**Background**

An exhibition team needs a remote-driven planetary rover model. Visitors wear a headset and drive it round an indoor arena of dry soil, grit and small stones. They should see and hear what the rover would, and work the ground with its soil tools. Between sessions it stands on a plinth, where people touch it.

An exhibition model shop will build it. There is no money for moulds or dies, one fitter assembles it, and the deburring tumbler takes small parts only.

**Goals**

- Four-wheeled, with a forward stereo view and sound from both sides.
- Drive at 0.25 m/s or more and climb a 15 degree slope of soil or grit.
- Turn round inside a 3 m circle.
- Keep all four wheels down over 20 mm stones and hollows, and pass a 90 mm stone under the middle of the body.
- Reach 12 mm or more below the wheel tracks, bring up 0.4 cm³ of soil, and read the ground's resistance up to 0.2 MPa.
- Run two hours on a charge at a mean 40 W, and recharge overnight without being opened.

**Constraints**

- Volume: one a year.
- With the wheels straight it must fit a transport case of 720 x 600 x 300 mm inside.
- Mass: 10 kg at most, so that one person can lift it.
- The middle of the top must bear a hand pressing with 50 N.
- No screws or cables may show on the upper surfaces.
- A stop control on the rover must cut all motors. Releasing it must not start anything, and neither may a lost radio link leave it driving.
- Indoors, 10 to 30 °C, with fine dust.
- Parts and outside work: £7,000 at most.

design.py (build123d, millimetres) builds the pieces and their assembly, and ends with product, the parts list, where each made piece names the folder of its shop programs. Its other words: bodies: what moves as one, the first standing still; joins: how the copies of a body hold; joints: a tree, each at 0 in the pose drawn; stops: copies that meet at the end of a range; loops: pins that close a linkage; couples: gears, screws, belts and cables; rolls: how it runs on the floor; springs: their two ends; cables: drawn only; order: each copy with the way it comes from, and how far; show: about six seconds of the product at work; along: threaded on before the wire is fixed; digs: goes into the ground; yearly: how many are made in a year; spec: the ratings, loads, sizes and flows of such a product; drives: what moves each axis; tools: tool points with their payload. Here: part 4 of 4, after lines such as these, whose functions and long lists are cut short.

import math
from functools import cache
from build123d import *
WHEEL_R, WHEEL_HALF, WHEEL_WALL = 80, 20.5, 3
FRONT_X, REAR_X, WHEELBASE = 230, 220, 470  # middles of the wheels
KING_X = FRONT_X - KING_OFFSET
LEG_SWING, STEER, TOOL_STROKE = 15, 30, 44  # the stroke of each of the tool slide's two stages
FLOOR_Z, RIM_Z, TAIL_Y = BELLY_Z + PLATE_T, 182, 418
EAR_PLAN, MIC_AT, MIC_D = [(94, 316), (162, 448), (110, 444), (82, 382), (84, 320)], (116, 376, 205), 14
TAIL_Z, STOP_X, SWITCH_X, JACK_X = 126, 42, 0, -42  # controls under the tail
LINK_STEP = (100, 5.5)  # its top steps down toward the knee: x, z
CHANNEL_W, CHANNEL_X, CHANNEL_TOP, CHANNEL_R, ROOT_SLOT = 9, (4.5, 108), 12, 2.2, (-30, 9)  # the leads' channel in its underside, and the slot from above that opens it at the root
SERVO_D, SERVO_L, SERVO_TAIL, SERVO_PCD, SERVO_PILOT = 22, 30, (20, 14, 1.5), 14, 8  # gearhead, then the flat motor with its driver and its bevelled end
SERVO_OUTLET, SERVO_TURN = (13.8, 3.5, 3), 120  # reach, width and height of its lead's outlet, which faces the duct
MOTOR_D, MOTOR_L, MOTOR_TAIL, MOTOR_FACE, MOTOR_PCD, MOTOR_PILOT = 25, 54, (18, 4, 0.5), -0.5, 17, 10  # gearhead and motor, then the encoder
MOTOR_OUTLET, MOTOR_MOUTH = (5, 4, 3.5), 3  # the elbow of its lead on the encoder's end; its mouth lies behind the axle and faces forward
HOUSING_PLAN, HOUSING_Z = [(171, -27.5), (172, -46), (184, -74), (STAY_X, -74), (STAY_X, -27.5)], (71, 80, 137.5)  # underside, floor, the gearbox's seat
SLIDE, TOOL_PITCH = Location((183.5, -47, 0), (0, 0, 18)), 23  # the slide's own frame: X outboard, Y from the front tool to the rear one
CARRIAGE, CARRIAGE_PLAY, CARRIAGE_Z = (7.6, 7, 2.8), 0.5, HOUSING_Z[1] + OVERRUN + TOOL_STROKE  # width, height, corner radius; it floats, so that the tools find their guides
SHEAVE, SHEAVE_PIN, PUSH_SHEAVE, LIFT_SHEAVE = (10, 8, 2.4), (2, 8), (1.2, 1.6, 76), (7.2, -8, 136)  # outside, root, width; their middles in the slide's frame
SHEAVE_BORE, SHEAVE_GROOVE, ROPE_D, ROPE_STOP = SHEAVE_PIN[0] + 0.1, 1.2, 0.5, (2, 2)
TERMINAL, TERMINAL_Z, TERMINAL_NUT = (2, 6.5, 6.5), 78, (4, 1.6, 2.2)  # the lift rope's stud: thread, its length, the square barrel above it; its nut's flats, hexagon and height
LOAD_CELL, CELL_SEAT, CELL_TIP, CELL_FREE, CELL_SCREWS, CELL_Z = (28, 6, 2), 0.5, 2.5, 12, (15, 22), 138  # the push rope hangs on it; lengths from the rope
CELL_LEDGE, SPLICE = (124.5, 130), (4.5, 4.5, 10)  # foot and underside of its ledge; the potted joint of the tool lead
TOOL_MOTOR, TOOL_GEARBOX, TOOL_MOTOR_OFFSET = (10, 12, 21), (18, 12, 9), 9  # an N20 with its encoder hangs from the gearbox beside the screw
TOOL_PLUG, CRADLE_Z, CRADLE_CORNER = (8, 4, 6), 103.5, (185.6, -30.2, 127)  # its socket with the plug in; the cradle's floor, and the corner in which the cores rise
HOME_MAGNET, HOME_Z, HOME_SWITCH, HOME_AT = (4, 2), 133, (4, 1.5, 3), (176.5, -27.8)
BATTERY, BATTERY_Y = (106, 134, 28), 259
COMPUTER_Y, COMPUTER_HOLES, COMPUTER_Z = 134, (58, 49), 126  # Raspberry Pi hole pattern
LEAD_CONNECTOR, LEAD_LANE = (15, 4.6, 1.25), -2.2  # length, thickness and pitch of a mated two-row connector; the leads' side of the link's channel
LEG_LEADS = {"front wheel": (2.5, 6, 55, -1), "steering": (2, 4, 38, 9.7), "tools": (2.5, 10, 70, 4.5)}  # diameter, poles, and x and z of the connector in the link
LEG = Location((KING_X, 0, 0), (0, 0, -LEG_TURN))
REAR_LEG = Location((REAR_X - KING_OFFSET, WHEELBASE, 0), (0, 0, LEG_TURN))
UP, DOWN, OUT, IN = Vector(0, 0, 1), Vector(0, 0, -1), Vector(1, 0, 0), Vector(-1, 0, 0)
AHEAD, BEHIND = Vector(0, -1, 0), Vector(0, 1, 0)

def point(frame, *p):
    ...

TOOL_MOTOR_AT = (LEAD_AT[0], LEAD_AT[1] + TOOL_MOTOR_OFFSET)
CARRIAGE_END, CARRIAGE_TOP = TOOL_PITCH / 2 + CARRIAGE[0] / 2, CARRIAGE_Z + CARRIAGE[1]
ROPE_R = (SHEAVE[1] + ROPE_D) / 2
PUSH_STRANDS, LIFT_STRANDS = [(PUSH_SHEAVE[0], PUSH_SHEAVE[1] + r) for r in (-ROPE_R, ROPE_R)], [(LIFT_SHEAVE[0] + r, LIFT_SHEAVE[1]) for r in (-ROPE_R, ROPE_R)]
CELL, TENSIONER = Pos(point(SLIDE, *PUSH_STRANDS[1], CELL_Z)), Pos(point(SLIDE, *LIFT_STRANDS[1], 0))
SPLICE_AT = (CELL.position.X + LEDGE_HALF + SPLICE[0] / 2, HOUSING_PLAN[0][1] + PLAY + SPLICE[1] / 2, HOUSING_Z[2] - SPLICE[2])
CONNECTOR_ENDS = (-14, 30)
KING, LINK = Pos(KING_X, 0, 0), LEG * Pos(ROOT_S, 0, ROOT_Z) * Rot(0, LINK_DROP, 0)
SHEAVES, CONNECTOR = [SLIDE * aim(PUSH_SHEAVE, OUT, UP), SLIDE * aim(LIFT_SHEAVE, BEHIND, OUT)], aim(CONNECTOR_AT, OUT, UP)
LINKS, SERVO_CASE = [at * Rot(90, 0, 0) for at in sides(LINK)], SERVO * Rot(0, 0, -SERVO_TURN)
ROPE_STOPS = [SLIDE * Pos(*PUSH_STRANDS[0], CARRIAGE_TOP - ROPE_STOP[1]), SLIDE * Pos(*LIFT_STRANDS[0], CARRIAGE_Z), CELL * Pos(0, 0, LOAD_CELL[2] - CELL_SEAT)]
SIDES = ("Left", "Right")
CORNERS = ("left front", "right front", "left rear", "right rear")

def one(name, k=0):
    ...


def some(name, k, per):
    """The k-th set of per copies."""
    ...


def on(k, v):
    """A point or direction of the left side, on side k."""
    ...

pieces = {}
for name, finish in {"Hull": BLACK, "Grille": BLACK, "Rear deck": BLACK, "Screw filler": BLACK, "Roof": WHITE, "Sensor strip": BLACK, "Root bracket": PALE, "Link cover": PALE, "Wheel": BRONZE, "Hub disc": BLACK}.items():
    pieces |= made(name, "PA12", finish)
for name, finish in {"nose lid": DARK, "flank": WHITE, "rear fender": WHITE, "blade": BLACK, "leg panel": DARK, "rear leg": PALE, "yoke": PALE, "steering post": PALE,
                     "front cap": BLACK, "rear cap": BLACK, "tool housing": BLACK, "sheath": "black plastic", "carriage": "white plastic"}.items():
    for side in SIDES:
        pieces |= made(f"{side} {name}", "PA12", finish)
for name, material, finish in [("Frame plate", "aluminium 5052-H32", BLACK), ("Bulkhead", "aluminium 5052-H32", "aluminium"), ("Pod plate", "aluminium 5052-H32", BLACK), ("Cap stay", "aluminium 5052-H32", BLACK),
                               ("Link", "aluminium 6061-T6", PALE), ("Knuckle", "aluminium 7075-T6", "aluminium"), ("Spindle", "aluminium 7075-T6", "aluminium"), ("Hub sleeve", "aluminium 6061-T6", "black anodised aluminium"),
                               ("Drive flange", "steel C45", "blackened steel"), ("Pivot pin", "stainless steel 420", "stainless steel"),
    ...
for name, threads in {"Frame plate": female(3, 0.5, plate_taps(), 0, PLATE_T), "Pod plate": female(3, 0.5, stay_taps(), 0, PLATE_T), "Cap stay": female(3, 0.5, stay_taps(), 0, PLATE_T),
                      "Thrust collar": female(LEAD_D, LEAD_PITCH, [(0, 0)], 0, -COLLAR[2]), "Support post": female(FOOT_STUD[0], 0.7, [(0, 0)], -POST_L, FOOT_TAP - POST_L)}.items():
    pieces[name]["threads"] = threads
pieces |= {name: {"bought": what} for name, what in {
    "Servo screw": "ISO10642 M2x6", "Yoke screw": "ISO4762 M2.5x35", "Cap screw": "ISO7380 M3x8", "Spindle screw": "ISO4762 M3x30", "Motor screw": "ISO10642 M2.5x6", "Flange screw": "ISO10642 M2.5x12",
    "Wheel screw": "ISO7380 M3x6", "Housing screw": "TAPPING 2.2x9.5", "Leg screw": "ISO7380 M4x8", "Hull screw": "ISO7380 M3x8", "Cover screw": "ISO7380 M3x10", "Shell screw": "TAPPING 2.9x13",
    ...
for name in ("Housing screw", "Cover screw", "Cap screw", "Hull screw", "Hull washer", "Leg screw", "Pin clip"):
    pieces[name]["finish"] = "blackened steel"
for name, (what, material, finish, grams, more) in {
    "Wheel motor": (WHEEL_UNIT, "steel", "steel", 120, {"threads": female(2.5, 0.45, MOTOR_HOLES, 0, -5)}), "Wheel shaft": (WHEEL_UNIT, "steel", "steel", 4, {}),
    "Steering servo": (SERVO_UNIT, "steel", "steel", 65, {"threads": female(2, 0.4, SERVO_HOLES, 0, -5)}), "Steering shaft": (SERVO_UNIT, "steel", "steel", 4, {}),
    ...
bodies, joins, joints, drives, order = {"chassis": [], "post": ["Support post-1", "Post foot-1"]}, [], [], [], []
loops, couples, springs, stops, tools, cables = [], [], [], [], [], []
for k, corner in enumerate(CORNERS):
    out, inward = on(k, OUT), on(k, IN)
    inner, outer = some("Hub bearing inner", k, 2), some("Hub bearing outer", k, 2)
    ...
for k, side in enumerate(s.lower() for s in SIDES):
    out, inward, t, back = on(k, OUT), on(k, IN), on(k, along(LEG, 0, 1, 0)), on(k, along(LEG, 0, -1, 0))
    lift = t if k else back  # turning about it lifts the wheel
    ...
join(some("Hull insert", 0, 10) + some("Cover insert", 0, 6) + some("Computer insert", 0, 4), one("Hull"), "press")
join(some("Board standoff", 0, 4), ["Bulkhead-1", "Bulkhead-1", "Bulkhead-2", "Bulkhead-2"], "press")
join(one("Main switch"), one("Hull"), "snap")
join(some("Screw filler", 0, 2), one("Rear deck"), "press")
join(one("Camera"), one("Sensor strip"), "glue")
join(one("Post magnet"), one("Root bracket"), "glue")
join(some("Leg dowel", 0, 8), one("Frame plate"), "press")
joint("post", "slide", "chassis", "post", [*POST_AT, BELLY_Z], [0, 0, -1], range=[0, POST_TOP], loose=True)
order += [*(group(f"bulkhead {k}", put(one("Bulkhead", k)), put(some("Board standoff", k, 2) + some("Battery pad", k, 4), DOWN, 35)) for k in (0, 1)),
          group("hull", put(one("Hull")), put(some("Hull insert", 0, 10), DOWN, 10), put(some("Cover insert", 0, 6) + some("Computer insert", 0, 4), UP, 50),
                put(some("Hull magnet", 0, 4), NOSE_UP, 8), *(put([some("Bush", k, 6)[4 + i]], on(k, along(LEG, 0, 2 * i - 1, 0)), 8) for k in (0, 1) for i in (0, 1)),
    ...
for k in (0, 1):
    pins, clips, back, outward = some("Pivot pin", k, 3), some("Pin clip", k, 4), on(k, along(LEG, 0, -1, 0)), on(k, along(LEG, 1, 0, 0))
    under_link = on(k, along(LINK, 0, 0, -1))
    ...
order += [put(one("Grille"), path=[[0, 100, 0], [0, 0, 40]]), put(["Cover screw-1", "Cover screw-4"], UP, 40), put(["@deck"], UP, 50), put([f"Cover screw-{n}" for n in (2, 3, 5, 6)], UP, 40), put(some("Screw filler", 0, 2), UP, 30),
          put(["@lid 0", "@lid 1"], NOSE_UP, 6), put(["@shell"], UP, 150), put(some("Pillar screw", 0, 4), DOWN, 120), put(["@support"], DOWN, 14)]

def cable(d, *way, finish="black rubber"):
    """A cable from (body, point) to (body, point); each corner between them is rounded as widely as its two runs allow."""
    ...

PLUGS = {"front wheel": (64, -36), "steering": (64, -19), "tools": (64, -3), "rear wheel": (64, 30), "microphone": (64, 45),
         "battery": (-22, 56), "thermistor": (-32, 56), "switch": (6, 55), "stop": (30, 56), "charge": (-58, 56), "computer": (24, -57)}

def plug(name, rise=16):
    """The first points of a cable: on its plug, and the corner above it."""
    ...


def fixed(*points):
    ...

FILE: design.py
# Rails:
#   VBAT, 12.8 V from the battery through the 15 A fuse in the pack, the board's 10 A fuse and the 10 A main switch, 8.3 A at most.
#   Charging: an 18 to 24 V adapter feeds an LT3652 through a resettable fuse, a diode that blocks a reversed one and leaves the socket's pin dead, and a 33 V surge clamp.
#     The LT3652 gives the pack 1.5 A up to 14.3 V and then stops; it waits below 17 V and above 35 V, and while the pack's thermistor reads under 0 or over 40 degrees.
#   VM, 12.8 V from VBAT through the relay, 7.3 A at most. The relay's coil is fed through a 0.35 A resettable fuse and the stop button, and held only while VM is up.
#   So a released button starts nothing: the controller must give a new enable edge, which charges VM through 10 ohms before the relay closes. It reads the button, and VM for a welded contact.
#   5 V, 2 A from the converter on VBAT: computer, camera, both controllers. 3.3 V, 0.1 A from a regulator on 5 V: encoders, home switches, load cells and their amplifiers, microphones, inertial sensor.
# Wheel motors: a DRV8871 each on VM, limited to 1.5 A; two relays short them whenever the main relay is off. Six cores (motor, encoder supply, A, B) through the link or the rear leg.
# Steering servos: own drivers on VM, 0.4 A each behind a 0.75 A resettable fuse; three cores (supply, serial line) through the link.
# Tool motors: a DRV8870 each, limited to 0.22 A; nine cores (motor, sensor supply, A, B, home, and a screened pair from the load cell to its INA333) through the link to the splice,
#   and from there six to the motor's plug, three to the home switch and four to the load cell.
#   The tools' own controller reads depth, push and home, stops them short of their hard stops or at 15 N, and lets wheels and steering run only with both carriages home.
# The board's screw holes tie the frame to ground. Computer: ten cores to the board, ending in one keyed 40-way socket.
# Microphones: six cores each to the board, which joins them on one I2S bus; the sixth sets the channel, to ground on the left and to 3.3 V on the right.
# Camera: USB to the computer, by a connector that is undone from below before the white shell is lifted. Stop button, main switch, socket, battery and its thermistor: two cores each to the board.
# Only plugs of one function fit each other's sockets, and no two loose leads mate: the battery's is an XT30, the main switch's a Mini-Fit Jr.
# A front corner's three leads are fixed to it: the wheel's is laid into the open yoke, the other two through the slit of the post's duct. Once the knee is pinned, their slim plugs go through the window above it
#   and meet the board's leads in the link's channel, under its cover; they lie loose there, and slide 2 mm as the knee bends.
#   A braided sleeve keeps them off the edges of both windows and isn't drawn
# A rear motor's lead is drawn through its leg by the same slim plug, which goes straight onto the board.
for k, side in enumerate(s.lower() for s in SIDES):
    way = lambda body, *points: [(body if body == "chassis" else f"{side} {body}", on(k, p)) for p in points]
    in_leg = lambda *points: [point(LEG, *p) for p in points]
    abreast = lambda t, *xs: way("link", *(point(LINK, x, t, (LINK_STEP[1] + CHANNEL_TOP) / 2) for x in xs))
    elbow = Vector(MOTOR_FACE - MOTOR_L - MOTOR_TAIL[1] - MOTOR_OUTLET[2] / 2, MOTOR_MOUTH, WHEEL_R)
    loop_x, splice = FRONT_X + elbow.X, lambda *p: Vector(SPLICE_AT) + Vector(p)
    servo_outlet = point(SERVO_CASE, SERVO_OUTLET[0] - 1.3, 0, -SERVO_L)
    # The wheel's lead rolls in a loop in the yoke, and the tools' lead arches over the servo; both leave slack for the full steering angle
    beyond_knee = {
        "front wheel": [*way("upright", (loop_x, 16, 100.3), (loop_x - 1.2, -10, 100.3)), *way("pod", (loop_x, -10, WHEEL_R), OUT * FRONT_X + elbow)],
        "steering": way("upright", (servo_outlet.X, servo_outlet.Y, 100), servo_outlet),
        "tools": [*way("upright", *in_leg((-12.6, 4.9, 101.5), (-12.6, 4.9, 155.3)), (KING_X, 0, 155.3)), *way("pod", (*SPLICE_AT[:2], 153), splice(0, 0, SPLICE[2]))]}
    for n, (name, (d, _, x, z)) in enumerate(LEG_LEADS.items()):
        in_channel = lambda *xs: [(f"{side} link", point(LINKS[k], at, z, LEAD_LANE)) for at in xs]
        t, half, (plug_x, plug_y) = 3 * (n - 1), LEAD_CONNECTOR[0] / 2, PLUGS[name]
        cable(d, *way("chassis", *plug(name, 15 + 3 * n), (plug_x + 3 * n - 4, 186, 162 + 2 * n), (64 + 3 * n, 161 + 2 * n, 156)), *abreast(t, -30, 8), *in_channel(19, x - half))
        cable(d, *in_channel(x + half, 91), *abreast(t, 102, 109), *beyond_knee[name])
    motor_plug = Vector(*TOOL_MOTOR_AT, HOUSING_Z[2] - TOOL_MOTOR[2] - TOOL_PLUG[2]) + OUT * 2
    corner = (CRADLE_CORNER[0] + 1, CRADLE_CORNER[1] + 1.7)
    cable(1.5, *way("pod", motor_plug, motor_plug + DOWN * 5.2, (*corner, motor_plug.Z - 5.2), (*corner, 117), splice(-1, -1.2, -4), splice(-1, -1.2, 0)))
    for lead in (-1, 0, 1):  # the home switch's supply, ground and signal
        pin = Vector(HOME_AT[0] + lead, HOME_AT[1] + 1, HOME_Z - HOME_SWITCH[2] / 2)
        cable(0.8, *way("pod", pin, (pin.X, -24.2, 123.6 + lead), splice(0.5 - lead, 0.8, lead - 3.9), splice(0.5 - lead, 0.8, 0)))
    cable(1.2, *way("pod", point(CELL, LOAD_CELL[1] / 2, CELL_SCREWS[1] + 2, 1), splice(1.3, 8, SPLICE[2] - 0.5), splice(1.3, SPLICE[1] / 2, SPLICE[2] - 1.5)))
    # The slide's wire ropes, 7 x 19 stainless: the push rope from the carriage round the lower sheave to the load cell, and the lift rope round the upper sheave to the tensioner
    for (near, far), crown, start, end in ((PUSH_STRANDS, PUSH_SHEAVE[2] - ROPE_R, CARRIAGE_TOP, ROPE_STOPS[2].position.Z + ROPE_STOP[1]),
                                           (LIFT_STRANDS, LIFT_SHEAVE[2] + ROPE_R, CARRIAGE_Z, TERMINAL_Z + 1)):
        cable(ROPE_D, *way("tools", point(SLIDE, *near, start)), *way("sheath", point(SLIDE, *near, crown), point(SLIDE, *far, crown)), *way("pod", point(SLIDE, *far, end)), finish="stainless steel")
    duct, rear_elbow = [point(REAR_LEG, s, 0, z) for s, z in ((-147, 123), (-132, 119.8), (-104, 122), (-29, 91.5))], Vector(REAR_X, WHEELBASE, 0) + elbow
    cable(2.5, *way("chassis", *plug("rear wheel"), (58, 308, 166), (78, 334, 150), *duct, rear_elbow + AHEAD * 11, rear_elbow))
    cable(2.5, *way("chassis", (MIC_AT[0] - 3.5, *MIC_AT[1:]), (105.5, MIC_AT[1], 204.7), (84, MIC_AT[1], 194), (72, 380, 183), (68, 394, 160), (70, 372, 142), (68, 345, 160), (64, 322, 170),
                    *plug("microphone", 20)[::-1]))
connector = lambda z: point(CONNECTOR, 0, 0, z)
cable(2.5, *fixed((0, 183, 246), (0, 191, 246), (11, 196.5, 246), (30, 202, 246), (66, 212, 243), (86, 226, 229), (100, 246, 216), (105, 274, 212), (124, 302, 203), (168, 322, 184),
                  (184, 331, 170), connector(CONNECTOR_ENDS[1] + 12), connector(CONNECTOR_ENDS[1])))
cable(2.5, *fixed(connector(CONNECTOR_ENDS[0]), connector(CONNECTOR_ENDS[0] - 18), (102, 315, 152), (98, 212, 146), (72, 184, 138), (54, 160, 132), (50, COMPUTER_Y + 2.5, COMPUTER_Z + 5),
                  (34, COMPUTER_Y + 2.5, COMPUTER_Z + 5)))
cable(4, *fixed(*plug("computer", 19), *((0, COMPUTER_Y + 24.5, COMPUTER_Z + z) for z in (27, 10))))
pack_end = BATTERY_Y + BATTERY[1] / 2
for name, d, x, finish in (("battery", 4, -46, "#c0281e plastic"), ("thermistor", 1.6, -50, "black rubber")):
    cable(d, *fixed(*plug(name, 22), (x + 8, 358, 166), (x, 358, 120), (x, pack_end, 120)), finish=finish)
for name, d, x, depth in (("switch", 4, SWITCH_X, 17), ("stop", 2, STOP_X, 28), ("charge", 3, JACK_X, 13)):
    start = PLUGS[name][0]
    cable(d, *fixed(*plug(name, 22), (start, 345, 168), (x, 374, TAIL_Z), (x, TAIL_Y - depth, TAIL_Z)))


def steer(degrees):
    """Angles of both pods for a turn about one point on the rear axle's line; positive is to the left."""
    slope = math.tan(math.radians(degrees))
    return {f"{side} steering": round(math.degrees(math.atan(slope / (1 - way * slope * KING_X / WHEELBASE))), 1) for side, way in (("left", 1), ("right", -1))}


product = {
    "name": "Creos planetary rover model",
    "yearly": 1,
    "pieces": pieces, "bodies": bodies, "joins": joins, "joints": joints, "loops": loops, "couples": couples, "springs": springs, "stops": stops,
    "drives": drives, "tools": tools, "cables": cables, "order": order,
    "rolls": {"along": list(AHEAD), "wheels": [[f"{corner} wheel", one("Wheel", k)[0]] for k, corner in enumerate(CORNERS)]},
    "digs": [*some("Corer", 0, 2), *some("Probe", 0, 2)],
    "show": [{"move": {"roll": 350}, "seconds": 1.5}, {"move": steer(22), "seconds": 0.6}, {"move": steer(-22), "seconds": 0.9}, {"move": steer(0), "seconds": 0.5},
             {"move": {"left leg": 12}, "seconds": 0.5}, {"move": {"left leg": 0, "right leg": 12}, "seconds": 0.6}, {"move": {"right leg": 0}, "seconds": 0.4},
             {"move": {"left tools": TOOL_STROKE, "right tools": TOOL_STROKE}, "seconds": 0.9}, {"move": {"left tools": 0, "right tools": 0}, "seconds": 0.7}],
    "spec": {"grams": 8000, "volts": 12.8, "watts": 40, "run_hours": 2},
}
